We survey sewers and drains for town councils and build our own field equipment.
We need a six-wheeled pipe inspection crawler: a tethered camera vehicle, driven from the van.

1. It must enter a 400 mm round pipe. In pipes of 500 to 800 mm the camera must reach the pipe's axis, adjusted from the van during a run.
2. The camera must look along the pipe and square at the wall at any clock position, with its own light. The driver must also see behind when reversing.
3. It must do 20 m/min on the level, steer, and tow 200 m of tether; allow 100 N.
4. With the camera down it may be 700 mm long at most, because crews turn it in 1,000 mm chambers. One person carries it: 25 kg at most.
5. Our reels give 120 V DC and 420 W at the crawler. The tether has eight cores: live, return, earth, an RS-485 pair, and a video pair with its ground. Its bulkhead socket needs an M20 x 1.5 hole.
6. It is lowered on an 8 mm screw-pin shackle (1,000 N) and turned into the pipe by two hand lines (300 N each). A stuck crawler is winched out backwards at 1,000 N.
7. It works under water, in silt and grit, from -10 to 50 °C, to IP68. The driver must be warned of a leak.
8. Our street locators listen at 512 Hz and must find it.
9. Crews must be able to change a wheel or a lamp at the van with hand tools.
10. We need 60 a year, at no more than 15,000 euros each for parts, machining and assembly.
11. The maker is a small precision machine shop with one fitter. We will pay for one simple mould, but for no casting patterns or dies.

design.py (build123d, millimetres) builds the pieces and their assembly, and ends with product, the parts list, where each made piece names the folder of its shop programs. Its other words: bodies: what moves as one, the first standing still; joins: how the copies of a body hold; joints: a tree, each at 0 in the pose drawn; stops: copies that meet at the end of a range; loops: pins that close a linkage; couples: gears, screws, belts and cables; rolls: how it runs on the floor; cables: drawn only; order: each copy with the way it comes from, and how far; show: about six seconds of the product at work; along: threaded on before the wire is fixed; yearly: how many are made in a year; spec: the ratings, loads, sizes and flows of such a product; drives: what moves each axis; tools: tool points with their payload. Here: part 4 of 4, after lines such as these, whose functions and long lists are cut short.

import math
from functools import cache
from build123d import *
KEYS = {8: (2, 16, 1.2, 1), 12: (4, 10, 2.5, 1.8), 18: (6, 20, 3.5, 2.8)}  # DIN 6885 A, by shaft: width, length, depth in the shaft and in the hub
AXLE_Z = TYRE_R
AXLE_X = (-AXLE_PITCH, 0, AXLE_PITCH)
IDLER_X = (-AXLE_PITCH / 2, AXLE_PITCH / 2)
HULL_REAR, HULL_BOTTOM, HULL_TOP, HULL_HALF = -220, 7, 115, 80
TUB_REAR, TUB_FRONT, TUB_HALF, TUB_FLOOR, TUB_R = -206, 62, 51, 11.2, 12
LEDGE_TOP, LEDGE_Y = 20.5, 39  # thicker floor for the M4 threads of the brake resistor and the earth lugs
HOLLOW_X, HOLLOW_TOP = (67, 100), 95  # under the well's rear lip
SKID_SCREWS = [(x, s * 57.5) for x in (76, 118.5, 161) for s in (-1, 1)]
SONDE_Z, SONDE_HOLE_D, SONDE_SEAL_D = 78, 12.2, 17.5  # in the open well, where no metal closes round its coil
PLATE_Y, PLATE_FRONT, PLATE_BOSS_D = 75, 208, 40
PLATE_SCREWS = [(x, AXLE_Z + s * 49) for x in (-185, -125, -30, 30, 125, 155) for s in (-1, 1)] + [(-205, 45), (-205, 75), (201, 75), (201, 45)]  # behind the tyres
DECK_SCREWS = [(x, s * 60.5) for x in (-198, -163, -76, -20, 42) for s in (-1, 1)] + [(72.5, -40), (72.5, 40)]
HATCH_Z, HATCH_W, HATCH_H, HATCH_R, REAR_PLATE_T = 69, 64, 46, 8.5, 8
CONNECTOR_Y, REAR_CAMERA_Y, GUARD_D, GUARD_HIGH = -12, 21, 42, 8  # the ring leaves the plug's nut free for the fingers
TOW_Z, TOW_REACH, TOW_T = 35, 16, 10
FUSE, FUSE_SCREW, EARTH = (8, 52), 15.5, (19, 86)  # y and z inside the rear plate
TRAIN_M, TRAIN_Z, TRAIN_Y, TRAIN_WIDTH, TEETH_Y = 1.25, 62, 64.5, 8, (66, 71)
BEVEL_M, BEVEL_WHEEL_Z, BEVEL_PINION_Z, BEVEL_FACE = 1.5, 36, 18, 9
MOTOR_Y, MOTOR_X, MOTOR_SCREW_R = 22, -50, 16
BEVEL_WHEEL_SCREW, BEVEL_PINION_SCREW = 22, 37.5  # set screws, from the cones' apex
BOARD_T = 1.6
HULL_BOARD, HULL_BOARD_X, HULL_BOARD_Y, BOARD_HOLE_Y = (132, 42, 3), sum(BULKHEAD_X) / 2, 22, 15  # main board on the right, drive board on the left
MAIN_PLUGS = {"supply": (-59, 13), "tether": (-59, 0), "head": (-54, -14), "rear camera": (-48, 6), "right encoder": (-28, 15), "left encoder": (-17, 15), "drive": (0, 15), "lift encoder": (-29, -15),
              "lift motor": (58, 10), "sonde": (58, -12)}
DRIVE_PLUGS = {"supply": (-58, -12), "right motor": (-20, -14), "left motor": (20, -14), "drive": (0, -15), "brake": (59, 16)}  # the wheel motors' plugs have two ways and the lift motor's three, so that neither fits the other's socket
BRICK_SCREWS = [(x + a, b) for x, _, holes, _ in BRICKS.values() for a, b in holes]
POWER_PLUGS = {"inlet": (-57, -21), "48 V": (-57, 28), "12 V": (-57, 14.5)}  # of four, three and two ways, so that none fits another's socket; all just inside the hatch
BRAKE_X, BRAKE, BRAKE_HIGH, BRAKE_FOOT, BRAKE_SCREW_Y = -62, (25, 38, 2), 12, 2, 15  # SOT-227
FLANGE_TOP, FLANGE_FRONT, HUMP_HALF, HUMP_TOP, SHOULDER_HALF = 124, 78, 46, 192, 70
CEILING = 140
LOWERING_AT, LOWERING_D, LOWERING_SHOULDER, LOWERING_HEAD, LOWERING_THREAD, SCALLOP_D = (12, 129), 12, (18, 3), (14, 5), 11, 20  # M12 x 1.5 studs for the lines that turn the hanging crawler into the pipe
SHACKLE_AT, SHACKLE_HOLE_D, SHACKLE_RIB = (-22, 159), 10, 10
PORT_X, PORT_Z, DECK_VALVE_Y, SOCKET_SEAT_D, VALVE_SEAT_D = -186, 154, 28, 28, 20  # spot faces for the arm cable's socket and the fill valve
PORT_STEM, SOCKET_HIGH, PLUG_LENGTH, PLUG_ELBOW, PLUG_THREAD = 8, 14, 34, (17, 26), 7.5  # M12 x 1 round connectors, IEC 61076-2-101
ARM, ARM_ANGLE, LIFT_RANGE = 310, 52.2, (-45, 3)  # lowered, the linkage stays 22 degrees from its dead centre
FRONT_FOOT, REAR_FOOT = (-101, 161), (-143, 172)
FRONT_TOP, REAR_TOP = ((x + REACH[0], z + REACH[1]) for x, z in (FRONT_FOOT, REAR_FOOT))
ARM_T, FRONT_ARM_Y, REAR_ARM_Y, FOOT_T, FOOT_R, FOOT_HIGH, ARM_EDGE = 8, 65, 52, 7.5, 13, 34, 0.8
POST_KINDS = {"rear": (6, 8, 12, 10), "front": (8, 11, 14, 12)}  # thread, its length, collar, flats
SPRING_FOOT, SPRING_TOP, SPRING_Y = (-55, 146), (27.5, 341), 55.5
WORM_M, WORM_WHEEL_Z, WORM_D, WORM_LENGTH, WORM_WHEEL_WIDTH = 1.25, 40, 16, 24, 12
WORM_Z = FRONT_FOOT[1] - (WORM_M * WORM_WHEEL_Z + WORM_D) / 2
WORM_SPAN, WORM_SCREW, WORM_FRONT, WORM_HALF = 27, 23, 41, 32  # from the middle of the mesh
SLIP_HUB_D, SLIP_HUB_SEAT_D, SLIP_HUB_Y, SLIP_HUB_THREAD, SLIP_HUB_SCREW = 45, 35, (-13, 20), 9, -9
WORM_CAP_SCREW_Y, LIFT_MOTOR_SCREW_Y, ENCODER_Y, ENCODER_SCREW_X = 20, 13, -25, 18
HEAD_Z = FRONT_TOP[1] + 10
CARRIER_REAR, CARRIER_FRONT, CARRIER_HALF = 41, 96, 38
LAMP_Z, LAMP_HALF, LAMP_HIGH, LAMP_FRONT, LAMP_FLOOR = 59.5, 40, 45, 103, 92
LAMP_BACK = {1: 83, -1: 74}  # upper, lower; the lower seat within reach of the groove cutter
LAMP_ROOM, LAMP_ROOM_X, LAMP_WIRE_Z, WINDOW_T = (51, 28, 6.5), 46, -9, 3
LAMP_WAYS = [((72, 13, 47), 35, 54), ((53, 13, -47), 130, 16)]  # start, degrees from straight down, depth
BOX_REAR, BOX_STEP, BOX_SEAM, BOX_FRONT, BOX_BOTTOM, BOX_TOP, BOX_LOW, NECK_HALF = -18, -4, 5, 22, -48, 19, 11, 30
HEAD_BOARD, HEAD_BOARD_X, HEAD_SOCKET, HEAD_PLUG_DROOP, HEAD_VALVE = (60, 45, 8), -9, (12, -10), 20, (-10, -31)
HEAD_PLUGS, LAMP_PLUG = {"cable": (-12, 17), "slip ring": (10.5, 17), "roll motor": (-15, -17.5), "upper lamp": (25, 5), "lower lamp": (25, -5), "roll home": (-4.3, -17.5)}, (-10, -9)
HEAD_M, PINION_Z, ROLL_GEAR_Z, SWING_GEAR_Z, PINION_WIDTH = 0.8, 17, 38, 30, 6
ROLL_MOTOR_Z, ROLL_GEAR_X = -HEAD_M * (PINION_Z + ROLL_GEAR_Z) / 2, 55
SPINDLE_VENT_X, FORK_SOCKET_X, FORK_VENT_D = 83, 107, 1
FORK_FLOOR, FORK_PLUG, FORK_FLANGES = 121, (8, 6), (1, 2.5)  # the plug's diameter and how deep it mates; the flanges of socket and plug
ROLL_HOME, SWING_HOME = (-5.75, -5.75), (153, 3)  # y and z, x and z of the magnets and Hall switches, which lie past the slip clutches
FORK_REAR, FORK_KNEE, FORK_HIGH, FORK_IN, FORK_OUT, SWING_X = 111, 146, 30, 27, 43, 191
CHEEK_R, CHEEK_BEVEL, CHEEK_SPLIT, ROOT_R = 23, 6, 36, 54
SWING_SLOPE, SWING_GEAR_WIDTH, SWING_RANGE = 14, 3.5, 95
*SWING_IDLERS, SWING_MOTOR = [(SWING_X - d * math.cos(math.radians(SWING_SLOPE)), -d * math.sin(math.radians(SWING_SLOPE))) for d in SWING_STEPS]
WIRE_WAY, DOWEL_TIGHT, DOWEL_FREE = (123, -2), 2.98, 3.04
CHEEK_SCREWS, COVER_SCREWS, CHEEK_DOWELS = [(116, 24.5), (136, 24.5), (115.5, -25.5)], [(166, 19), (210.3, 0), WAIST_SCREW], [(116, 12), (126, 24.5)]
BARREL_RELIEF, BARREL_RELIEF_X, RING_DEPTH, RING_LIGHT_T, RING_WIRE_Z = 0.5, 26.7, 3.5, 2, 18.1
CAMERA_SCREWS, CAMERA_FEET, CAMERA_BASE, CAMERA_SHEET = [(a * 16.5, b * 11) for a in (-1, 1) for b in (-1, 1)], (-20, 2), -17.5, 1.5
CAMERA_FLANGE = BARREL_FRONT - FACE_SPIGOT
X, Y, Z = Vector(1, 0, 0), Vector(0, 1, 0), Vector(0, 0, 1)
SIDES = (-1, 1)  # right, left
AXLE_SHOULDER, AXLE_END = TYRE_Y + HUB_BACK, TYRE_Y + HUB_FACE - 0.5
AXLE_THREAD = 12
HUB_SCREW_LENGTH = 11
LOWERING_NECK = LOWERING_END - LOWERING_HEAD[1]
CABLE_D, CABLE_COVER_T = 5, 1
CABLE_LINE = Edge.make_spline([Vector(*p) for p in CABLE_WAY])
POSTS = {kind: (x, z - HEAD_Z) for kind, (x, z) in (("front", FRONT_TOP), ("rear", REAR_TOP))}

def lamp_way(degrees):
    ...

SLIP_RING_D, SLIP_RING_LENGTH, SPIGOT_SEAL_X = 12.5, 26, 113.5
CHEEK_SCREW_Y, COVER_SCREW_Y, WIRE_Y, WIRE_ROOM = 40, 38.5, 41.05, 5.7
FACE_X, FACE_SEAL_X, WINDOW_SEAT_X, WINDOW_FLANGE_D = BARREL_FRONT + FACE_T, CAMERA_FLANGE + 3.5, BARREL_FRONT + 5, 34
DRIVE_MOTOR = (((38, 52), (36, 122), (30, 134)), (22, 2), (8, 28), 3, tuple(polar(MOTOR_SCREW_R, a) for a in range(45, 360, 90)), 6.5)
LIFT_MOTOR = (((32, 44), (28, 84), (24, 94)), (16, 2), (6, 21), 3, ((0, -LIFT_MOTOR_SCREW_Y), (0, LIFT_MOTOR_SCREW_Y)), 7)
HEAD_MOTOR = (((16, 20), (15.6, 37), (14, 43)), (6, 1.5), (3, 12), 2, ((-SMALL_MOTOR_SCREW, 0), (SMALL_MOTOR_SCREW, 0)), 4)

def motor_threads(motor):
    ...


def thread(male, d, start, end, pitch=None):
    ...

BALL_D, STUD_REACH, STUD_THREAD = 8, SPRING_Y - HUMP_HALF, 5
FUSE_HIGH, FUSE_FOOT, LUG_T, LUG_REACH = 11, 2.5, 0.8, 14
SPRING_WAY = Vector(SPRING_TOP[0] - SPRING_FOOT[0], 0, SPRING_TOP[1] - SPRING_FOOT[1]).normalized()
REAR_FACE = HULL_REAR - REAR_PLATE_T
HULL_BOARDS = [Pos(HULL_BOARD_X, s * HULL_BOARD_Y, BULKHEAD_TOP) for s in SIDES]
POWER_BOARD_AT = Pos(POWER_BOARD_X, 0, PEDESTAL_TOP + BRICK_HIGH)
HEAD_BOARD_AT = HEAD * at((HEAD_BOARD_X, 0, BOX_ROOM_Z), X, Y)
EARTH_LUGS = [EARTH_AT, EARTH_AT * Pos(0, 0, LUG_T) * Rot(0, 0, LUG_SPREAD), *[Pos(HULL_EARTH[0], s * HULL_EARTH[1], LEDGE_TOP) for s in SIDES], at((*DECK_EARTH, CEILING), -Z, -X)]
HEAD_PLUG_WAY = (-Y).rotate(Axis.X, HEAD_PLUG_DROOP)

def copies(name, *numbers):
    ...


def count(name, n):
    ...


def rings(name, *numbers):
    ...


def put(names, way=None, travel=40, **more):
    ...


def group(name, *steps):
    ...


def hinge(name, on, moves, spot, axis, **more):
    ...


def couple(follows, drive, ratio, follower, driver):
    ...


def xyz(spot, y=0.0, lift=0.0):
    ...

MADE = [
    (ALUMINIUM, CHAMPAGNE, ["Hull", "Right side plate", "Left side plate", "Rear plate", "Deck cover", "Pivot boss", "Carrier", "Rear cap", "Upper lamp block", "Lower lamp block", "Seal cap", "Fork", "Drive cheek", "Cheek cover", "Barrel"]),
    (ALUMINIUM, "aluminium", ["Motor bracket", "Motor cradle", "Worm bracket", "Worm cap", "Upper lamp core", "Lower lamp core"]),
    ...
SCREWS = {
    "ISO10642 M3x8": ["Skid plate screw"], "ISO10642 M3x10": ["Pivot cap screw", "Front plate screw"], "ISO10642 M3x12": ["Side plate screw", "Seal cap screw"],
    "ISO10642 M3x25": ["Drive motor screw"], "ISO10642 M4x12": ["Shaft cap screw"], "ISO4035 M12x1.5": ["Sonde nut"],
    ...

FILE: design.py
RUBBERS = {
    "Side plate seal": "O-ring 282 x 2 NBR", "Deck seal": "O-ring 234 x 2 NBR", "Rear plate seal": "O-ring 70 x 2 NBR", "Rear cap seal": "O-ring 67 x 1.5 NBR", "Lamp seal": "O-ring 53 x 1.5 NBR",
    "Seal cap O-ring": "O-ring 40 x 1.5 NBR", "Spindle O-ring": "O-ring 17.5 x 1.5 NBR", "Drive cheek seal": "O-ring 25 x 1 NBR", "Cheek cover seal": "O-ring 72 x 1 NBR", "Front plate seal": "O-ring 50 x 1.5 NBR",
    "Lamp window seal": "O-ring 53 x 1.5 NBR", "Lens window seal": "O-ring 26 x 1.5 NBR", "Pivot boss O-ring": "O-ring 33 x 1.5 NBR", "Sonde O-ring": "O-ring 16 x 1.5 NBR",
    "Axle seal": "double-lip pressure shaft seal 16 x 26 x 7 NBR, 10 bar", "Lift shaft seal": "double-lip pressure shaft seal 15 x 26 x 7 NBR, 10 bar",
    "Roll seal": "double-lip pressure shaft seal 25 x 35 x 6 NBR, 5 bar", "Swing seal": "double-lip pressure shaft seal 12 x 22 x 6 NBR, 5 bar", "Slip ring grommet": "rubber grommet 4.7 for a hole of 8 in a wall of 3",
}


def bought(name, material, finish, grams=None, threads=None):
    return {"bought": name, "material": material, "finish": finish, **({"grams": grams} if grams else {}), **({"threads": threads} if threads else {})}


def gearmotor(piece, name, motor, grams):
    return {piece: bought(name, "steel", "steel", grams, motor_threads(motor)), f"{piece} shaft": bought(name, "steel", "steel")}


def stem(d, length):
    return [thread(True, d, (0, 0, 0), (0, 0, -length))]


GAS_SPRING, SLIP_RING, ENCODER = "gas spring 8/18, stroke 40, 120 N, with ball sockets", "slip ring capsule 12.5 mm, 18 ways, 2 A", "absolute magnetic ring encoder 18 x 30 with read head, 3.3 V"
SLIP_HUB = "friction slip hub 45 x 33, bore 18 with keyway, 6 to 30 N m, set to 20 N m"
THRUST, FORK_CONNECTOR = "miniature thrust ball bearing F10-18M, 10 x 18 x 5.5, 2.7 kN static", "flanged miniature round blind-mate connector, 14 ways, 1 A, keyed"
pieces = {name: {"folder": name.lower().replace(" ", "_"), "material": material, "finish": finish} for material, finish, names in MADE for name in names}
pieces |= {name: {"bought": size, "material": "stainless steel 304", "finish": "blackened steel" if name in ("Pivot cap screw", "Shaft cap screw", "Cable cover screw") else "stainless steel"} for size, names in SCREWS.items() for name in names}
pieces |= {name: bought(size, "rubber NBR", "black rubber") for name, size in RUBBERS.items()}
pieces |= {f"{use} bearing {ring} ring": {"bought": f"BEARING {size}"} for use, size in (("Axle", 6001), ("Wheel", 6903), ("Idler", 6001), ("Pinion", 6802), ("Lift", 6902), ("Worm", 6800), ("Roll", 6805), ("Swing", 6800))
           for ring in ("inner", "outer")}
pieces |= {f"Thrust bearing {seat_on} washer": bought(THRUST, "bearing steel 100Cr6", "steel") for seat_on in ("shaft", "housing")}
pieces |= {name: bought("parallel key DIN 6885 A 4 x 4 x 10", "steel C45", "steel") for name in ("Axle key", "Bevel key", "Arm key")}
pieces |= gearmotor("Drive gearmotor", "brushed DC motor 48 V 73 W 10700 rpm with planetary gearhead 80:1, keyed shaft, Hall quadrature encoder and suppression capacitors", DRIVE_MOTOR, 660)
pieces |= gearmotor("Lift gearmotor", "brushed DC motor 12 V 15 W 10600 rpm with planetary gearhead 250:1 and suppression capacitors", LIFT_MOTOR, 310)
pieces |= gearmotor("Head gearmotor", "brushed DC motor 12 V 3 W 8000 rpm with planetary gearhead 455:1, encoder and suppression capacitors", HEAD_MOTOR, 42)
pieces |= {
    "Bevel wheel": bought("stock bevel gear, module 1.5, 36 teeth, hardened, bore 12 with keyway", "steel C45", "steel", threads=[thread(False, 4, (13, 0, BEVEL_WHEEL_SCREW), (6 + KEYS[12][3], 0, BEVEL_WHEEL_SCREW))]),
    "Bevel pinion": bought("stock bevel gear, module 1.5, 18 teeth, hardened, bore 8 with keyway, hub 15 k6", "steel C45", "steel", threads=[thread(False, 3, (7.5, 0, BEVEL_PINION_SCREW), (4 + KEYS[8][3], 0, BEVEL_PINION_SCREW))]),
    "Idler shim": bought("shim ring DIN 988 12 x 18 x 2", "steel", "steel"),
    "Worm shim": bought("shim ring 10 x 13 x 0.5", "steel", "steel"),
    "Worm wheel": bought("stock throated worm wheel, module 1.25, 40 teeth, for a right-hand single-start worm at 33 centres, bore 35", "phosphor bronze", "bronze"),
    "Slip hub key": bought("parallel key DIN 6885 A 6 x 6 x 20", "steel C45", "steel"),
    "Slip hub": bought(SLIP_HUB, "steel", "steel", threads=[thread(True, SLIP_HUB_SEAT_D, (0, 0, SLIP_HUB_THREAD), (0, 0, SLIP_HUB_Y[1])), thread(False, 4, (-SLIP_HUB_D / 2, 0, SLIP_HUB_SCREW), (-9, 0, SLIP_HUB_SCREW))]),
    "Slip hub nut": bought(SLIP_HUB, "steel", "steel", threads=[thread(False, SLIP_HUB_SEAT_D, (0, 0, SLIP_HUB_THREAD), (0, 0, SLIP_HUB_Y[1]))]),
    "Roll slip clutch": bought("tolerance ring 20 x 21 x 5, slips at 1 N m", "stainless spring steel 301", "stainless steel"),
    "Swing slip clutch": bought("tolerance ring 10 x 11 x 3, slips at 0.7 N m", "stainless spring steel 301", "stainless steel"),
    "Inlet fuse": bought("covered fuse block with ceramic fuse 5 x 20, T4 A, 250 V DC", "PA6", "black plastic", 6),
    "Earth lug": bought("toothed crimp ring terminal M4 for the earth wire", "brass", "tin"),
    "Brake resistor": bought("thick-film power resistor 22 ohm 100 W, SOT-227, with leads", "aluminium", "black plastic", 30),
    "Tether connector": bought("watertight keyed bulkhead socket for the tether's power and data plug, 8 pins, 250 V 5 A, M20 with O-ring, IP68", "stainless steel 316", "stainless steel", 55, stem(20, 14)),
    "Rear camera": bought("rear-view camera with LEDs, 12 V 1.5 W, M12 with O-ring, IP68", "stainless steel 316", "black plastic", 28, stem(12, 14)),
    "Fill valve": bought("nitrogen fill and relief valve M10 x 1 with O-ring and cap", "stainless steel 316", "chrome", 15, stem(10, PORT_STEM)),
    # the O-rings of the sockets, the rear camera and the valves aren't drawn
    "Arm cable socket": bought("keyed M12 bulkhead socket with leads, 8 pins, 2 A, gas-tight, M16 with O-ring, IP68", "stainless steel 316", "stainless steel", 22,
                               stem(16, PORT_STEM) + [thread(False, 12, (0, 0, SOCKET_HIGH), (0, 0, SOCKET_HIGH - PLUG_THREAD - 0.5), 1)]),
    **{f"Arm cable {kind} plug": bought(f"keyed {kind} M12 plug, 8 pins, 2 A, moulded on the arm cable, IP68", "TPU", "black plastic", 14, [thread(True, 12, (0, 0, 0), (0, 0, -PLUG_THREAD), 1)]) for kind in ("straight", "angled")},
    "Fork socket": bought(f"socket of a {FORK_CONNECTOR}", "PBT-GF30", "black plastic"),
    "Fork plug": bought(f"plug of a {FORK_CONNECTOR}", "PBT-GF30", "black plastic"),
    "Roll magnet": {"bought": "MAGNET 2x2"},
    "Swing magnet": {"bought": "MAGNET 3x2"},
    "Roll home sensor": bought("threaded Hall sensor M4 x 15, 3.3 V, with lead", "stainless steel 303", "stainless steel", 2, [thread(True, 4, (0, 0, 0), (0, 0, 15))]),
    "Swing home sensor": bought("Hall sensor 4 x 7, 3.3 V, with lead", "PBT-GF30", "black plastic"),
    "Motor supply converter": bought("isolated half-brick DC/DC converter 120 V to 48 V, 350 W, with solder pins and plain mounting holes", "aluminium", "black plastic", 110),
    "Auxiliary converter": bought("isolated quarter-brick DC/DC converter 120 V to 12 V, 100 W, with solder pins and plain mounting holes", "aluminium", "black plastic", 65),
    "Sonde": bought("locating sonde 512 Hz, 12 V 1 W, potted, M12, IP68", "acetal (POM)", "black plastic", 85, stem(12, 14)),
    "Lift encoder ring": bought(ENCODER, "steel", "steel", 18),
    "Lift encoder head": bought(ENCODER, "PBT-GF30", "black plastic", 4),
    "Pivot bush": bought("flanged polymer plain bush 8 x 10 x 6", "acetal (POM)", "black plastic"),
    "Pivot boss retaining ring": bought("crescent retaining ring for a shaft of 36, fitted from the side", "stainless spring steel 301", "stainless steel") | {"flexible": True},
    "Cheek cable bush": bought("nylon tube 5 x 7, cut to 12.9", "PA6", "white plastic"),
    "Spindle cable bush": bought("nylon tube 8 x 10, cut to 22", "PA6", "white plastic"),
    "Ball stud": bought("ball stud 8, M5 x 5", "stainless steel 304", "stainless steel", threads=stem(5, STUD_THREAD)),
    "Gas spring rod": bought(GAS_SPRING, "stainless steel 316", "chrome", 55),
    "Gas spring cylinder": bought(GAS_SPRING, "stainless steel 316", "#222224 paint", 70),
    "Slip ring rotor": bought(SLIP_RING, "PC", "black plastic", 5),
    "Slip ring stator": bought(SLIP_RING, "PC", "black plastic", 2),
    "Lens window": bought("stepped sapphire window 26/34 x 9.2", "glass", "clear", 23),
    "Lamp window": bought("toughened frosted glass 60.6 x 37.6 x 3, ground to size", "glass", "white plastic"),
    "Ring light": bought("potted LED ring light 34.8 x 29.4 x 2, 12 V 2.4 W, with lead, IP68", "PC", "white plastic", 2),
    "Zoom camera": bought("10x zoom block camera with autofocus, 12 V 3 W", "ABS", "black plastic", 85, [thread(False, 2.5, (x, 0, CAMERA_BASE), (x, 0, CAMERA_BASE + 5.5)) for x in CAMERA_FEET]),
}
pieces["Hub screw"]["threads"] = stem(6, HUB_SCREW_LENGTH)
for name in ("Axle", "Drive axle"):
    pieces[name]["threads"] = [thread(False, 6, (0, 0, AXLE_END), (0, 0, AXLE_END - AXLE_THREAD))]
for kind, (d, length, *_) in POST_KINDS.items():
    pieces[f"{kind.title()} post"]["threads"] = stem(d, length)
for name, spots in (("Carrier", POSTS), ("Deck cover", {"rear": REAR_FOOT})):
    pieces[name]["threads"] = [thread(False, POST_KINDS[kind][0], (x, s * CARRIER_HALF, z), (x, s * (CARRIER_HALF - POST_KINDS[kind][1] - 1), z)) for kind, (x, z) in spots.items() for s in SIDES]

bodies = {
    "hull": ["Hull-1"],
    "front arms": ["Lift shaft-1", *count("Arm key", 2), "Slip hub key-1", "Slip hub-1", "Slip hub nut-1", "Slip hub set screw-1", "Worm wheel-1", "Lift encoder ring-1", *count("Lift bearing inner ring", 2), "Right front arm-1", "Left front arm-1",
                   *count("Shaft cap", 2), *count("Shaft cap screw", 2), *copies("Pivot bush", 5, 6), *copies("Ball stud", 3, 4)],
    "worm": ["Worm-1", "Worm set screw-1", "Lift gearmotor shaft-1", *[c for name in ("Worm bearing inner ring", "Worm shim", "Thrust bearing shaft washer") for c in count(name, 2)]],
    "right rear arm": ["Right rear arm-1", "Cable cover-1", *count("Cable cover screw", 4), *copies("Pivot bush", 1, 3)],
    "left rear arm": ["Left rear arm-1", *copies("Pivot bush", 2, 4)],
    "head": ["Carrier-1", "Rear cap-1", "Rear cap seal-1", *count("Rear cap screw", 4), "Head board-1", *count("Head board screw", 4), "Upper lamp block-1", "Lower lamp block-1",
             "Upper lamp core-1", "Lower lamp core-1", "Arm cable socket-2", "Arm cable angled plug-1", "Fill valve-2", "Roll home sensor-1",
             *[c for name in ("Lamp seal", "Lamp board", "Lamp window", "Lamp window seal", "Roll bearing outer ring", "Motor plate screw", "Head motor screw", "Front post") for c in count(name, 2)],
             "Seal cap-1", "Seal cap O-ring-1", *count("Seal cap screw", 4), "Roll seal-1", "Slip ring stator-1", "Slip ring grommet-1", "Motor plate-1", "Head gearmotor-1", *copies("Rear post", 3, 4),
             *count("Lamp board screw", 4), *count("Lamp block screw", 4), *copies("Pivot cap", 3, 4, 5, 6), *copies("Pivot cap screw", 3, 4, 5, 6)],
    "roll pinion": ["Head pinion-1", "Head gearmotor shaft-1"],
    "fork": ["Fork-1", "Cheek cable bush-1", "Spindle cable bush-1", "Spindle-1", "Spindle O-ring-1", "Roll gear-1", "Roll slip clutch-1", "Slip ring rotor-1", "Drive cheek-1", "Drive cheek seal-1", "Cheek cover-1", "Cheek cover seal-1", "Head gearmotor-2", *copies("Head motor screw", 3, 4),
             "Fork socket-1", "Fork plug-1", "Fork guide pin-1", "Gear guard-1", "Roll magnet-1", "Swing home sensor-1", *count("Cheek cover screw", len(COVER_SCREWS)),
             *count("Cheek screw", 3), *[c for name in ("Roll bearing inner ring", "Fork set screw", "Cheek dowel", "Swing idler pin", "Swing bearing outer ring", "Swing seal") for c in count(name, 2)]],
    "swing pinion": ["Head pinion-2", "Head gearmotor shaft-2"],
    "swing idler 1": ["Swing idler-1"],
    "swing idler 2": ["Swing idler-2"],
    "camera": ["Barrel-1", "Trunnion-1", "Drive trunnion-1", "Swing gear-1", "Swing slip clutch-1", *count("Swing bearing inner ring", 2), "Front plate-1", "Front plate seal-1", *count("Front plate screw", 4), "Lens window-1",
               "Lens window seal-1", "Window sleeve-1", "Ring light-1", "Swing magnet-1", "Camera bracket-1", *count("Camera bracket screw", 4), "Zoom camera-1", *count("Camera screw", 2)],
}
# Only the roll, the gears and the wheels turn all round; the loops limit the other hinges that have no range
joints = [
    hinge("lift", "hull", "front arms", xyz(FRONT_FOOT), -Y, range=list(LIFT_RANGE)),
    hinge("worm", "hull", "worm", (FRONT_FOOT[0], 0, WORM_Z), X),
    hinge("head level", "front arms", "head", xyz(FRONT_TOP), Y),
    hinge("camera roll", "head", "fork", (CARRIER_FRONT, 0, HEAD_Z), X),
    hinge("roll pinion", "head", "roll pinion", (ROLL_GEAR_X, 0, HEAD_Z + ROLL_MOTOR_Z), X),
    hinge("swing", "fork", "camera", (SWING_X, 0, HEAD_Z), Y, range=[-SWING_RANGE, SWING_RANGE]),
    hinge("swing pinion", "fork", "swing pinion", xyz(SWING_MOTOR, CHEEK_SPLIT, HEAD_Z), Y),
    *[hinge(f"swing idler {k}", "fork", f"swing idler {k}", xyz(spot, CHEEK_SPLIT, HEAD_Z), Y) for k, spot in enumerate(SWING_IDLERS, 1)],
]
couples = [
    couple("worm", "lift", -WORM_WHEEL_Z, "Worm-1", "Worm wheel-1"),
    couple("roll pinion", "camera roll", -ROLL_GEAR_Z / PINION_Z, "Head pinion-1", "Roll gear-1"),
    couple("swing idler 1", "swing", -1, "Swing idler-1", "Swing gear-1"),
    couple("swing idler 2", "swing idler 1", -1, "Swing idler-2", "Swing idler-1"),
    couple("swing pinion", "swing idler 2", -SWING_GEAR_Z / PINION_Z, "Head pinion-2", "Swing idler-2"),
]
# The lift's motor and worm give about 30 N m, which the slip hub limits to 20; the gas springs' 7 to 12 N m of help isn't counted
drives = [
    {"joint": "lift", "by": ["Lift gearmotor-1", "Lift gearmotor shaft-1"], "rated": 16, "peak": 20, "speed": 6.4},
    {"joint": "camera roll", "by": ["Head gearmotor-1", "Head gearmotor shaft-1"], "rated": 0.6, "peak": 1.0, "speed": 47},
    {"joint": "swing", "by": ["Head gearmotor-2", "Head gearmotor shaft-2"], "rated": 0.4, "peak": 0.7, "speed": 60},
]
# "press": bearings, seals, bushes and dowels have their nominal size, and their tolerances make the fit; the swing bearings' outer rings are a push fit behind their seals
# "glue" is epoxy at the ring light, magnets, swing sensor and the fork's connector, retaining compound on round seats, and thread lock on posts, studs, hub screws and the roll sensor
# The other screws and the ball studs have thread lock too, but for the earth screws, which their toothed lugs lock
joins = [
    ["Lift encoder ring-1", "Lift shaft-1", "glue"], *[[f"Head pinion-{n}", f"Head gearmotor shaft-{n}", "glue"] for n in (1, 2)],
    *[[name, "Roll slip clutch-1", "press"] for name in ("Roll gear-1", "Spindle-1")], *[[name, "Swing slip clutch-1", "press"] for name in ("Swing gear-1", "Drive trunnion-1")],
    ["Roll seal-1", "Seal cap-1", "press"], ["Slip ring rotor-1", "Spindle-1", "glue"], *[[name, "Slip ring grommet-1", "press"] for name in ("Slip ring stator-1", "Motor plate-1")],
    ["Trunnion-1", "Barrel-1", "glue"], ["Drive trunnion-1", "Barrel-1", "glue"], ["Ring light-1", "Front plate-1", "glue"], *[[name, "Power board-1", "solder"] for name in ("Motor supply converter-1", "Auxiliary converter-1")],
    ["Roll magnet-1", "Spindle-1", "glue"], ["Swing magnet-1", "Barrel-1", "glue"], ["Swing home sensor-1", "Drive cheek-1", "glue"], ["Roll home sensor-1", "Motor plate-1", "glue"],
    *[[f"Pivot boss retaining ring-{n}", f"Pivot boss-{n}", "snap"] for n in (1, 2)],
    ["Cheek cable bush-1", "Drive cheek-1", "glue"], ["Spindle cable bush-1", "Spindle-1", "glue"], ["Fork socket-1", "Spindle-1", "glue"], ["Fork plug-1", "Fork socket-1", "press"],
    ["Fork plug-1", "Fork-1", "glue"], ["Fork guide pin-1", "Fork-1", "press"],
    *[[name, "Deck cover-1", "glue"] for name in count("Rear post", 2) + count("Lowering stud", 2)], *[[name, "Carrier-1", "glue"] for name in copies("Rear post", 3, 4) + count("Front post", 2)],
]
loops, wheels, middle_steps, train_steps, wheel_steps, boss_steps, arm_steps = [], [], [], [], [], [], []
for n, (s, side) in enumerate(zip(SIDES, ("right", "left")), 1):
    out, plate, front_arm, rear_link = s * Y, f"{side.title()} side plate-1", f"{side.title()} front arm-1", f"{side.title()} rear arm-1"
    on_side, idlers = range(3 * n - 2, 3 * n + 1), (2 * n - 1, 2 * n)
    axles = [f"Axle-{2 * n - 1}", f"Drive axle-{n}", f"Axle-{2 * n}"]
    names = [f"{side} rear wheel", f"{side} drive", f"{side} front wheel"]
    middle_steps += [put(copies("Idler pin", *idlers), out)]
    for k, x in zip(idlers, IDLER_X):
        name, end = f"{side} idler {k - 2 * n + 2}", 2 * (k - idlers[0])
        bodies[name] = [f"Idler gear-{k}", f"Idler bearing outer ring-{k}"]
        joints.append(hinge(name, "hull", name, (x, s * TRAIN_Y, AXLE_Z), Y))
        couples += [couple(name, names[1], -1, f"Idler gear-{k}", f"Axle gear-{on_side[1]}"), couple(names[end], name, -1, f"Axle gear-{on_side[end]}", f"Idler gear-{k}")]
        joins += [[f"Idler pin-{k}", "Hull-1", "press"], [f"Idler bearing inner ring-{k}", f"Idler pin-{k}", "press"], [f"Idler bearing outer ring-{k}", f"Idler gear-{k}", "press"]]
        train_steps += [group(name, put(f"Idler gear-{k}"), put(rings("Idler bearing", k), out)), put(f"@{name}", out), put(f"Idler shim-{k}", out)]
    for k, x, shaft, name in zip(on_side, AXLE_X, axles, names):
        bodies[name] = [shaft, *[f"{piece}-{k}" for piece in ("Axle key", "Axle gear", "Axle bearing inner ring", "Wheel bearing inner ring", "Wheel", "Tyre", "Hub screw")]]
        joints.append(hinge(name, "hull", name, (x, s * PLATE_Y, AXLE_Z), Y))
        wheels.append([name, f"Tyre-{k}"])
        joins += [[f"{use} bearing inner ring-{k}", shaft, "press"] for use in ("Axle", "Wheel")] + [[f"Tyre-{k}", f"Wheel-{k}", "overmould"], [f"Hub screw-{k}", shaft, "glue"], [f"Axle seal-{k}", plate, "press"]]
        steps = train_steps if x else middle_steps
        steps += [group(f"{name} axle", put(shaft), put(f"Axle key-{k}", Z), put(f"Axle gear-{k}", -out, 50), put(rings("Axle bearing", k), -out, 50), put(rings("Wheel bearing", k), out, 50)), put(f"@{name} axle", out, 60)]
        wheel_steps += [group(f"wheel {k}", put(f"Wheel-{k}"), put(f"Tyre-{k}", out)), put(f"@wheel {k}", out), put(f"Hub screw-{k}", out)]
    bodies[names[1]] += [f"Bevel wheel-{n}", f"Bevel key-{n}", f"Bevel wheel set screw-{n}"]
    bodies[f"{side} motor"] = [f"Drive gearmotor shaft-{n}", f"Bevel pinion-{n}", f"Bevel pinion set screw-{n}", f"Pinion bearing inner ring-{n}"]
    joints.append(hinge(f"{side} motor", "hull", f"{side} motor", (MOTOR_X, s * MOTOR_Y, AXLE_Z), X))
    couples.append(couple(f"{side} motor", names[1], s * BEVEL_WHEEL_Z / BEVEL_PINION_Z, f"Bevel pinion-{n}", f"Bevel wheel-{n}"))
    drives.append({"joint": names[1], "by": [f"Drive gearmotor-{n}", f"Drive gearmotor shaft-{n}"], "rated": 6, "peak": 11, "speed": 400})
    middle_steps += [put(f"Bevel key-{n}", Z, 70), put(f"Bevel wheel-{n}", path=[list(-out * 24), list(Z * 100)]), put(f"Bevel wheel set screw-{n}", Z, 60)]
    train_steps += [put(f"Side plate seal-{n}", out), put(plate, out),
                    put(copies("Side plate screw", *range((n - 1) * len(PLATE_SCREWS) + 1, n * len(PLATE_SCREWS) + 1)), out), put(copies("Axle seal", *on_side), out)]
    # lift
    bodies[f"{side} spring rod"], bodies[f"{side} spring cylinder"] = [f"Gas spring rod-{n}"], [f"Gas spring cylinder-{n}"]
    joints += [hinge(f"{side} rear arm", "hull", f"{side} rear arm", xyz(REAR_FOOT, s * REAR_ARM_Y), -Y),
               hinge(f"{side} spring foot", "hull", f"{side} spring rod", xyz(SPRING_FOOT, s * SPRING_Y), -Y),  # a ball that only swings in one plane
               {"name": f"{side} spring stroke", "type": "slide", "on": f"{side} spring rod", "moves": f"{side} spring cylinder", "at": xyz(SPRING_TOP, s * SPRING_Y), "axis": list(SPRING_WAY), "range": [-36.5, 3.5]}]
    loops += [{"between": [f"{side} rear arm", "head"], "at": xyz(REAR_TOP, s * REAR_ARM_Y), "axis": list(Y)},
              {"between": [f"{side} spring cylinder", "front arms"], "type": "ball", "at": xyz(SPRING_TOP, s * SPRING_Y), "axis": list(Y)}]
    cheek_piece = "Fork-1" if s < 0 else "Drive cheek-1"
    joins += [[a, b, "press"] for a, b in (
        (f"Lift bearing outer ring-{n}", f"Pivot boss-{n}"), (f"Pinion bearing inner ring-{n}", f"Bevel pinion-{n}"), (f"Lift shaft seal-{n}", f"Pivot boss-{n}"),
        (f"Worm bearing inner ring-{n}", "Worm-1"), (f"Roll bearing inner ring-{n}", "Spindle-1"),
        (f"Swing bearing outer ring-{n}", cheek_piece), (f"Swing seal-{n}", cheek_piece), (f"Swing idler pin-{n}", "Drive cheek-1"), (f"Cheek dowel-{n}", "Fork-1"),
        (f"Pivot bush-{n}", rear_link), (f"Pivot bush-{n + 2}", rear_link), (f"Pivot bush-{n + 4}", front_arm))]
    boss_steps += [group(f"{side} boss", put(f"Pivot boss-{n}"), put(rings("Lift bearing", n), -out), put([f"Lift shaft seal-{n}", f"Pivot boss O-ring-{n}"], out)),
                   put(f"@{side} boss", out, 50), put([f"Pivot boss retaining ring-{n}", f"Pivot boss set screw-{n}"], -Z, 60), put(f"Arm key-{n}", Z)]
    arm_steps += [group(f"{side} rear link", put(rear_link), put(copies("Pivot bush", n, n + 2), -out), *([put("Cable cover-1", -out), put(count("Cable cover screw", 4), -out)] if s < 0 else [])),
                  put(f"@{side} rear link", out), put(copies("Pivot cap", n, n + 2), out), put(copies("Pivot cap screw", n, n + 2), out), put([f"Gas spring rod-{n}", f"Gas spring cylinder-{n}"], out),
                  group(f"{side} front link", put(front_arm), put([f"Pivot bush-{n + 4}", f"Ball stud-{n + 2}"], -out)), put(f"@{side} front link", out),
                  put([f"Shaft cap-{n}", f"Pivot cap-{n + 4}"], out), put([f"Shaft cap screw-{n}", f"Pivot cap screw-{n + 4}"], out)]

order = [
    put("Hull-1"), group("sonde", put("Sonde-1"), put("Sonde O-ring-1", -X)), put("@sonde", X, 20), put("Sonde nut-1", -X, 20), put("Skid plate-1", -Z), put(count("Skid plate screw", len(SKID_SCREWS)), -Z), *middle_steps,
    group("supply", put("Power board-1"), put(["Motor supply converter-1", "Auxiliary converter-1"], -Z)), put("@supply", Z, 110), put(count("Converter screw", len(BRICK_SCREWS)), Z, 110),
    put("Brake resistor-1", Z, 110), put(count("Resistor screw", 2), Z, 110),
    group("drive unit", put("Motor bracket-1"), *[put([f"Drive gearmotor-{n}", f"Drive gearmotor shaft-{n}"], -X) for n in (1, 2)], put(count("Drive motor screw", 8), X),
          *[step for n in (1, 2) for step in (group(f"pinion {n}", put(f"Bevel pinion-{n}"), put(rings("Pinion bearing", n), -X)), put(f"@pinion {n}", X))],
          put(count("Bevel pinion set screw", 2), Z), put("Motor cradle-1", -X, 80), put(["Main board-1", "Drive board-1"], Z), put(count("Board screw", 8), Z)),
    put("@drive unit", path=[list(X * -12), list(Z * 120)]), put(count("Bulkhead screw", 4), Z, 60), *train_steps,
    group("rear", put("Rear plate-1"), put(["Tether connector-1", "Rear camera-1"], -X), put(["Inlet fuse-1", "Earth lug-1"], X), put("Earth lug-2", X), put([*count("Inlet fuse screw", 2), "Earth screw-1"], X)),
    put("Rear plate seal-1", -X), put("@rear", -X), put(count("Rear plate screw", 6), -X), put(copies("Earth lug", 3, 4), Z, 110), put(copies("Earth screw", 2, 3), Z, 110),
    group("deck", put("Deck cover-1"), group("clutched wheel", put("Slip hub-1"), put("Worm wheel-1", Y), put("Slip hub nut-1", Y)), put("@clutched wheel", -Z, 90),
          group("shaft", put("Lift shaft-1"), put("Slip hub key-1", Z), put("Lift encoder ring-1", -Y, 60)), put("@shaft", -Y, 160), put("Slip hub set screw-1", -Z, 50), *boss_steps,
          group("worm drive", put("Worm bracket-1"), put(["Lift gearmotor-1", "Lift gearmotor shaft-1"], X), put(count("Lift motor screw", 2), path=[list(X * -20), list(Z * 30)]),
                group("worm shaft", put("Worm-1"), *[put(names, s * X) for n, s in enumerate(SIDES, 1)
                                                     for names in (rings("Worm bearing", n), f"Worm shim-{n}", [f"Thrust bearing {seat_on} washer-{n}" for seat_on in ("shaft", "housing")])]),
                put("@worm shaft", -X, 90), put("Worm set screw-1", Z),
                put("Worm cap-1", -X), put(count("Worm cap screw", 2), -X), put("Lift encoder head-1", Z), put(count("Encoder screw", 2), Z)),
          put("@worm drive", -Z, 60), put(count("Worm bracket screw", 4), -Z), put(["Fill valve-1", "Arm cable socket-1"], Z), put("Earth lug-5", -Z), put("Earth screw-4", -Z)),

    put("Deck seal-1", Z), put("@deck", Z), put(count("Deck screw", len(DECK_SCREWS)), Z, 80),
    *[put([f"Rear post-{n}", f"Ball stud-{n}", f"Lowering stud-{n}"], s * Y) for n, s in enumerate(SIDES, 1)],
    group("head", put("Carrier-1"),
          group("spindle", put("Spindle-1"), put("Spindle cable bush-1", X, 50), put("Fork socket-1", X), put("Roll magnet-1", -X),
                put(rings("Roll bearing", 1), -X), put(rings("Roll bearing", 2), X), put("Roll slip clutch-1", -X), put("Roll gear-1", -X), put(["Slip ring rotor-1", "Slip ring stator-1"], -X)),
          put("@spindle", X, 70), put("Seal cap O-ring-1", X), group("sealed cap", put("Seal cap-1"), put("Roll seal-1", -X)), put("@sealed cap", X), put(count("Seal cap screw", 4), X), put("Spindle O-ring-1", X),
          group("roll drive", put("Motor plate-1"), put(["Slip ring grommet-1", "Roll home sensor-1"], -X), put(["Head gearmotor-1", "Head gearmotor shaft-1"], -X), put(copies("Head motor screw", 1, 2), X), put("Head pinion-1", X)),
          put("@roll drive", -X, 70), put(count("Motor plate screw", 2), -X, 70),
          group("cap", put("Rear cap-1"), put(["Arm cable socket-2", "Fill valve-2"], -X), put("Head board-1", X), put(count("Head board screw", 4), X)), put("Rear cap seal-1", -X), put("@cap", -X), put(count("Rear cap screw", 4), -X),
          *[group(f"{name} lamp", put(f"{name.title()} lamp core-1"), put(f"Lamp board-{n}", X), put(copies("Lamp board screw", 2 * n - 1, 2 * n), X), put(f"Lamp window seal-{n}", X), put(f"Lamp window-{n}", X),
                  put(f"{name.title()} lamp block-1", X)) for n, name in enumerate(("upper", "lower"), 1)],
          put(count("Lamp seal", 2), X), put("@upper lamp", X), put("@lower lamp", X), put(count("Lamp block screw", 4), -X, 60),
          *[put([f"Rear post-{n + 2}", f"Front post-{n}"], s * Y) for n, s in enumerate(SIDES, 1)],
          group("camera fork", put("Fork-1"), put("Fork guide pin-1", -X), put("Fork plug-1", -X), put(rings("Swing bearing", 1), Y, 70), put("Swing seal-1", Y, 70), put(count("Cheek dowel", 2), Y), put("Drive cheek seal-1", Y),
                group("camera", put("Barrel-1"), put("Trunnion-1", -Y), put(["Drive trunnion-1", "Swing magnet-1"], Y),
                      group("optics", put("Front plate-1"), put("Ring light-1", X), group("window", put("Lens window-1"), put("Lens window seal-1", X)), put("@window", -X), put("Window sleeve-1", -X), put("Front plate seal-1", -X),
                            put("Camera bracket-1", -X), put(count("Camera bracket screw", 4), -X), put("Zoom camera-1", -X, 70), put(count("Camera screw", 2), -Z)),
                      put("@optics", X, 90), put(copies("Front plate screw", 1, 2), -Z), put(copies("Front plate screw", 3, 4), Z),
                      group("swing drive", put("Drive cheek-1"), put(["Cheek cable bush-1", "Swing home sensor-1"], Y), put(rings("Swing bearing", 2), -Y), put("Swing seal-2", -Y), put(count("Swing idler pin", 2), Y),
                            put(["Head gearmotor-2", "Head gearmotor shaft-2"], -Y), put(copies("Head motor screw", 3, 4), Y), put("Head pinion-2", Y)),
                      put("@swing drive", Y, 60), put("Swing slip clutch-1", Y), put("Swing gear-1", Y)),  # pressed on with the right trunnion's end on the anvil
                put("@camera", Y, 80), put("Swing idler-1", Y), put("Swing idler-2", Y), put("Gear guard-1", Y),
                put("Cheek cover seal-1", Y), put("Cheek cover-1", Y), put(count("Cheek screw", 3) + count("Cheek cover screw", len(COVER_SCREWS)), Y)),
          put("@camera fork", X), put("Fork set screw-1", Z, 20), put("Fork set screw-2", -Z, 20)),
    *arm_steps[:4], put("@head", Y, 60), *arm_steps[4:], put("Arm cable straight plug-1", Z), put("Arm cable angled plug-1", -X), *wheel_steps,
]


def cable(d, *stretches):
    """stretches: a body, then its points (x, y, z, direction)."""
    return {"d": d, "finish": "black rubber", "through": [[body, [round(v, 2) for v in p[:3]], [round(v, 3) for v in p[3].normalized()]] for body, *points in stretches for p in points]}


def in_head(body, *points):
    return (body, *[(x, y, HEAD_Z + z, way) for x, y, z, way in points])


def plug(board, spot, high=5):
    """The mouth of an upright socket, with the way into it."""
    place = board * Pos(*spot, BOARD_T + high)
    return (*place.position, -place.z_axis.direction)


def main_plug(name, high=5):
    return plug(HULL_BOARDS[0], MAIN_PLUGS[name], high)


def drive_plug(name, high=5):
    return plug(HULL_BOARDS[1], DRIVE_PLUGS[name], high)


def power_plug(name):
    return plug(POWER_BOARD_AT, POWER_PLUGS[name], 11)


def head_plug(name, high=5):
    return plug(HEAD_BOARD_AT, HEAD_PLUGS[name], high)


def leaving(point):
    return (*point[:3], -point[3])


def before(point, back, high):
    """Where a cable that runs forward over the boards begins its bend down to a socket."""
    return (point[0] - back, point[1], high, X)


def from_lug(number):
    place = EARTH_LUGS[number - 1]
    return (*(place * Pos(LUG_REACH, 0, 2.2)).position, place.x_axis.direction)


def service_loop(start, end):
    """Two half circles, over and under, between upright ends."""
    span = Vector(end[0] - start[0], end[1] - start[1], 0)
    return [(start[0] + span.X * k / 4, start[1] + span.Y * k / 4, end[2] + rise * span.length / 4, way) for k, (rise, way) in enumerate(((0, Z), (1, span), (0, -Z), (-1, span)))]


def inlet_lead(aside, *start):
    """One core from the rear plate to the power board, with a loop that lets it be plugged through the open hatch."""
    x, y, z, way = power_plug("inlet")
    return cable(1.5, ("hull", *start, (BAY_X - 3 + aside, -33, 76, Z), (BAY_X - 3 + aside, -33, 100, Z), (BAY_X - 2 + aside, -38.5, 106, -Y), (BAY_X - 1 + aside, -44, 100, -Z), (BAY_X + aside, -44, 62, -Z),
                       (x + aside, -33, 51, Y), (x, y + 4 * aside, z, way)))


def on_arm(t, inset=0.0, inward=0.0):
    spot, way = CABLE_LINE @ t, CABLE_LINE % t
    return (REAR_FOOT[0] + spot.X, inset - REAR_ARM_Y - CABLE_D / 2 - 0.1, REAR_FOOT[1] + spot.Y, Vector(way.X, inward, way.Y))


def lamp_lead(s, name, *way):
    wire_z = s * (LAMP_Z + LAMP_WIRE_Z)
    return cable(1, ("head", leaving(head_plug(name))), in_head("head", *way, (LAMP_BACK[s] - 1, 0, wire_z, X), (LAMP_FLOOR + 0.5, 0, wire_z, X), (LAMP_FLOOR + 4, s * (LAMP_PLUG[0] + 4), wire_z, -s * Y)))


PLUG_X, MOTOR_TAIL, BAY_X, LOOM_Z = REAR_FACE + 14, MOTOR_X - DRIVE_MOTOR[0][-1][1], -199, 105
FUSE_X = HULL_REAR + FUSE_HIGH
SLIP_RING_END = ROLL_GEAR_X + SLIP_RING_LENGTH
DECK_PLUG_END, ARM_ENTRY = (PORT_X, 0, PORT_Z + SOCKET_HIGH + PLUG_LENGTH, Z), on_arm(0.02, 4, -0.3)
HEAD_PLUG_END = (*(Vector(BOX_REAR - SOCKET_HIGH - PLUG_ELBOW[0], *HEAD_SOCKET) + HEAD_PLUG_WAY * PLUG_ELBOW[1]), -HEAD_PLUG_WAY)
ARM_LOOP, WALL_Y = service_loop(DECK_PLUG_END, ARM_ENTRY), 5 - TUB_HALF

# Rails. Tether: 120 V, 3.5 A, from the reel, whose stop button cuts it and so every drive; a watchdog stops the motors when the link fails.
#   Its eight pins: live, return, earth, the RS-485 pair, the balanced video pair and their ground. The live core passes the inlet fuse (T4 A) to the power board,
#   whose surge clamp, choke and 100 uF (1.1 ohm with 200 m of tether, against the load's 34) feed both converters. These and the brake resistor lie on thermal paste.
#   The earth core ends on the rear plate; leads with toothed lugs take it on to masked ledges of the hull, and to the deck. The bare bulkheads lie on masked pads.
#   48 V, 7.3 A: motor supply converter to the drive board (fuse 7 A, 6 A at most).  12 V, 8.3 A: auxiliary converter to the main board (fuse 7 A, 5.7 A at most),
#   and on through the arm cable, two pins a pole, to the head board (fuse 3.5 A, 2.5 A at most).  3.3 V: regulators on the main board and the head board.
# Wheel motors (48 V, 2 A): a MOSFET bridge each on the drive board, with a shunt in the motor's lead that reads both ways, so that driving and braking are limited to 3 A;
#   their encoders go to the main board. Above 53 V a chopper there, which the rail itself powers, switches in the brake resistor: 128 W, against 116 W at the start of a stop.
#   A relay on the drive board shorts each motor when the supply fails; the main board's 12 V holds it open, as dragged motors would keep the 48 V up.
# Lift motor (12 V, limited to 2.9 A): DRV8871 on the main board; its worm holds it. Lift encoder, and sonde and rear camera (fuse 0.5 A): a lead each to the main board,
#   which also carries the hull's pressure sensor, the inclinometer and the video line driver.
# Roll motor (limited to 0.26 A), its encoder and its home sensor: the head board, which also carries the head's pressure sensor.
# Swing motor (0.26 A), its encoder and home sensor, zoom camera and ring light (0.2 A): head board, slip ring, fork plug, flat cables.
# Lamps (12 V, 0.7 A each): a MOSFET on the head board and a lead each. RS-485 and video run from the tether over the main board to the head.
# The deck's four leads have loops that let it be lifted 80 mm and unplugged. The arm cable's lower loop is 15 mm longer than the lowered lift needs.
cables = [
    cable(1.5, ("hull", (PLUG_X, CONNECTOR_Y + 4, HATCH_Z - 3, X), (FUSE_X + 6, CONNECTOR_Y + 7, FUSE[1] + 7, -Z), (FUSE_X, FUSE[0] - 10, FUSE[1], -X))),
    inlet_lead(1, (FUSE_X, FUSE[0] + 10, FUSE[1], X), (BAY_X - 3, FUSE[0] + 3, FUSE[1], -Y), (BAY_X - 2, -20, 58, -Y + Z * 0.3)),
    inlet_lead(-1, (PLUG_X, CONNECTOR_Y - 4, HATCH_Z - 3, X), (BAY_X - 4, -25, HATCH_Z - 2, -Y)),
    cable(1.5, ("hull", (PLUG_X, CONNECTOR_Y + 5, HATCH_Z + 3, X), (PLUG_X + 7, CONNECTOR_Y + 5, 79, Z), (PLUG_X + 1, CONNECTOR_Y + 5, EARTH[1], -X), leaving(from_lug(1)))),
    cable(1.5, ("hull", from_lug(2), (PLUG_X + 4, 12, 64, X), (BAY_X - 4, 22, 62, Y), (BAY_X - 4, 36, 58, Y), (-190, -WALL_Y, 48, X), (-165, -WALL_Y, 33, -Z), leaving(from_lug(4)))),
    cable(1.5, ("hull", from_lug(3), (-146, WALL_Y, 55, Z), (-156, WALL_Y, 85, -X), (-168, WALL_Y, 60, -Z), (-180, WALL_Y, 35, -X), (-190, WALL_Y, 60, Z), (-188, WALL_Y + 4, 115, Z), leaving(from_lug(5)))),
    cable(3, ("hull", leaving(power_plug("48 V")), (-190, 40, 75, Z), (-180, 36, 98, X + Z - Y * 0.6), (-155, 12, 111, X - Y * 0.4), drive_plug("supply", 11))),
    cable(3, ("hull", leaving(power_plug("12 V")), (-180, 0, 60, X), (-167, 0, 76, Z), (-167, -6, 101, Z), (-155, -10, 112, X), main_plug("supply", 11))),
    cable(2, ("hull", (BRAKE_X - 8, BRAKE[1] / 2, LEDGE_TOP + 6, Y), (BRAKE_X - 8, 34, LEDGE_TOP + 6, Y), (BRAKE_X - 8, 1 - WALL_Y, 42, Z), (BRAKE_X - 8, 1 - WALL_Y, 88, Z),
              before(drive_plug("brake"), 28, LOOM_Z), before(drive_plug("brake"), 10, LOOM_Z), drive_plug("brake", 7))),
    cable(2, ("hull", (PLUG_X, CONNECTOR_Y, HATCH_Z + 4, X), (BAY_X, -15, 87, Z), (-183, -23, LOOM_Z - 3, X), before(main_plug("tether"), 9, LOOM_Z - 3), main_plug("tether"))),
    cable(2, ("hull", (PLUG_X, REAR_CAMERA_Y, HATCH_Z, X), (BAY_X - 3, REAR_CAMERA_Y, 84, Z), (-190, 2, LOOM_Z - 8, X - 2 * Y), (-170, -17, LOOM_Z - 3, X), before(main_plug("rear camera"), 9, LOOM_Z - 3), main_plug("rear camera"))),
    *[cable(3, ("hull", (MOTOR_TAIL, s * (MOTOR_Y + 6), AXLE_Z, -X), (BAY_X + 2, s * (MOTOR_Y + 6), 74, Z), (BAY_X + 2, s * (MOTOR_Y + 6), 92, Z), (-172, s * 12 + 8, LOOM_Z + 11, X), (-140, 3 + 2 * s, LOOM_Z + 2 + 2 * s, X),
                before(drive_plug(f"{side} motor"), 12, LOOM_Z + 2 + 2 * s), drive_plug(f"{side} motor", 7))) for s, side in zip(SIDES, ("right", "left"))],
    *[cable(2, ("hull", (MOTOR_TAIL, s * (MOTOR_Y - 7), AXLE_Z + 6, -X), (BAY_X + 6, s * (MOTOR_Y - 12), 76, Z), (-176, s * 4, 90, X), (-146, s - 2, LOOM_Z - 5, X),
                before(main_plug(f"{side} encoder"), 9, LOOM_Z - 2 + s), main_plug(f"{side} encoder"))) for s, side in zip(SIDES, ("right", "left"))],
    cable(1.2, ("hull", leaving(main_plug("drive")), (HULL_BOARD_X, 0, LOOM_Z - 4.4, Y), drive_plug("drive"))),
    cable(1.5, ("hull", (FRONT_FOOT[0] - 7, ENCODER_Y - 5, CEILING + 3.5, -Y), (FRONT_FOOT[0] - 7, -WORM_HALF - 3, CEILING - 1.5, -Z), (FRONT_FOOT[0] - 7, -WORM_HALF - 3, 119, -Z), (FRONT_FOOT[0] + 12, -22, LOOM_Z + 4, X),
                (-60, -20, LOOM_Z + 4, X), (-52, -28, LOOM_Z + 2, -Y), (-60, -37, LOOM_Z, -X), (FRONT_FOOT[0], -37, LOOM_Z - 2, -X), main_plug("lift encoder"))),
    cable(3, ("hull", (FRONT_FOOT[0] + WORM_FRONT + LIFT_MOTOR[0][-1][1], 0, WORM_Z, X), (47, -8, 114, -Z), (45, -14, 70, -Z), (28, -14, 52, -X), (10, -14, 70, Z), (-13, -13, LOOM_Z + 2, -X), main_plug("lift motor", 7))),
    cable(1.5, ("hull", (HOLLOW_X[0] - 14, 0, SONDE_Z, -X), (28, -14, 92, Z - X - 2 * Y), (4, -30, LOOM_Z - 4, -X - Y * 0.4), (-18, -35, LOOM_Z - 4, -X), main_plug("sonde"))),
    cable(3, ("hull", leaving(main_plug("head", 7)), (-158, -18, 125, Y), (-160, 18, 127, Y), (-174, 32, 127, -X), (PORT_X, 17, 129, -Y), (PORT_X, 0, PORT_Z - PORT_STEM, Z))),
    cable(CABLE_D, ("hull", DECK_PLUG_END, *ARM_LOOP[:2]), ("right rear arm", *ARM_LOOP[2:], ARM_ENTRY, *[on_arm(k / 6) for k in range(1, 6)], on_arm(0.98, 4, 0.3)),
          in_head("head", (BOX_REAR - 15, -45, -42, Z), HEAD_PLUG_END)),
    cable(3, in_head("head", (BOX_REAR + PORT_STEM, *HEAD_SOCKET, X), (11, 0, -4.7, Z * 0.4 - Y)), ("head", head_plug("cable", 7))),
    cable(1, ("head", leaving(head_plug("roll home"))), in_head("head", (12, -10, -35, X), (24, -14, -20, Z), (ROLL_GEAR_X - 16, *ROLL_HOME, X))),
    cable(1.2, ("head", leaving(head_plug("roll motor"))), in_head("head", (6, -12, -31, X + Y + Z), (10, -5, ROLL_MOTOR_Z - 5, Y + Z))),
    lamp_lead(1, "upper lamp", (22, 17, -6, X), (42, 13, 4.2, -lamp_way(LAMP_WAYS[0][1])), (71, 13, 45.6, -lamp_way(LAMP_WAYS[0][1])), (77, 6, 50.5, X - 1.5 * Y)),
    lamp_lead(-1, "lower lamp", (22, 17, -27, X), (42, 13, -37.8, -lamp_way(LAMP_WAYS[1][1])), (53, 13, -47, -lamp_way(LAMP_WAYS[1][1]))),
    cable(2.5, ("head", leaving(head_plug("slip ring"))), in_head("head", (ROLL_GEAR_X - 8, 0, 0, X))),
    cable(2.5, in_head("fork", (SLIP_RING_END, 0, 0, X), (FORK_SOCKET_X, 0, 0, X))),
    cable(0.8, in_head("fork", (SWING_HOME[0], CHEEK_SPLIT - 1, SWING_HOME[1], Y), (SWING_HOME[0], WIRE_Y - 3, SWING_HOME[1], Y), (SWING_HOME[0] - 3, WIRE_Y, SWING_HOME[1], -X), (WIRE_WAY[0] + 3, WIRE_Y, -0.6, -X),
                       (WIRE_WAY[0], WIRE_Y - 3, -0.6, -Y), (WIRE_WAY[0], FORK_IN - 3, -0.6, -Y), (FORK_FLOOR + 4, 6, 1, -Y), (FORK_FLOOR, 2, 1, -X))),
    cable(1.2, in_head("fork", (FORK_FLOOR, -2, -1, X), (FORK_FLOOR + 4.5, -7, -2, -Y), (WIRE_WAY[0] + 1.7, -13, -9.3, -Z))),
    cable(1, in_head("fork", (FORK_FLOOR, 2, -1, X), (FORK_FLOOR + 4, 6, WIRE_WAY[1], Y), (WIRE_WAY[0] - 1, WIRE_Y - 4, WIRE_WAY[1], Y), (WIRE_WAY[0] + 3, WIRE_Y, WIRE_WAY[1], X),
                     (SWING_X - 4, WIRE_Y, 0, X), (SWING_X, WIRE_Y - 4, 0, -Y)), in_head("camera", (SWING_X, 16, 0, -Y))),
    cable(0.8, in_head("camera", (SWING_X + FACE_X - RING_DEPTH, 0, RING_WIRE_Z - 0.5, -X), (SWING_X + CAMERA_FLANGE, 0, RING_WIRE_Z + 0.6, -X), (SWING_X + 6, 0, 22, -X), (SWING_X + 2, 0, -CAMERA_BASE, -Z))),
]

product = {
    "name": "Six-wheeled pipe inspection crawler",
    "yearly": 60,
    "pieces": pieces,
    "bodies": bodies,
    "joins": joins,
    "joints": joints,
    "stops": [{"joint": "lift", "at": LIFT_RANGE[0], "between": [f"{side} rear arm-1", "Deck cover-1"]} for side in ("Right", "Left")],  # upward the gas springs run out, a degree past the range
    "loops": loops,
    "couples": couples,
    "drives": drives,
    "rolls": {"along": list(X), "wheels": wheels},
    "tools": [{"on": "Lens window-1", "at": [SWING_X + FACE_X - 0.3, 0, HEAD_Z], "payload_kg": 0}],
    "order": order,  # the cables are drawn in before each cover closes, and the head is held while its arms go on
    "cables": cables,
    "show": [
        {"move": {"lift": LIFT_RANGE[0]}, "seconds": 1.1},
        {"light": True, "move": {"roll": 300}, "seconds": 1.2},
        {"move": {"lift": 0}, "seconds": 1.1},
        {"move": {"swing": -90}, "seconds": 0.6},
        {"move": {"camera roll": 360}, "seconds": 1.6, "steady": True},
        {"move": {"swing": 0, "roll": 0}, "seconds": 1},
    ],
    "spec": {
        "grams": 18000,
        "volts": 120, "watts": 420, "ip": 68, "use": "outdoor, wet", "celsius": [-10, 50],
        "loads": [{"on": "Rear plate-1", "newtons": 1000, "way": list(-X), "at": [REAR_FACE - TOW_REACH, 0, TOW_Z]}, {"in": "Hull-1", "bar": 1.2}, {"in": "Carrier-1", "bar": 1.2},  # winched out by its bridle; nitrogen fill
                  {"on": "Deck cover-1", "newtons": 1000, "way": list(Z), "at": xyz(SHACKLE_AT, lift=SHACKLE_HOLE_D / 2)},  # five times its weight on the lifting eye
                  *[{"on": f"Lowering stud-{n}", "newtons": 300, "way": list(Z), "at": xyz(LOWERING_AT, s * (HUMP_HALF + LOWERING_NECK))} for n, s in enumerate(SIDES, 1)]],  # three times its weight
    },
}
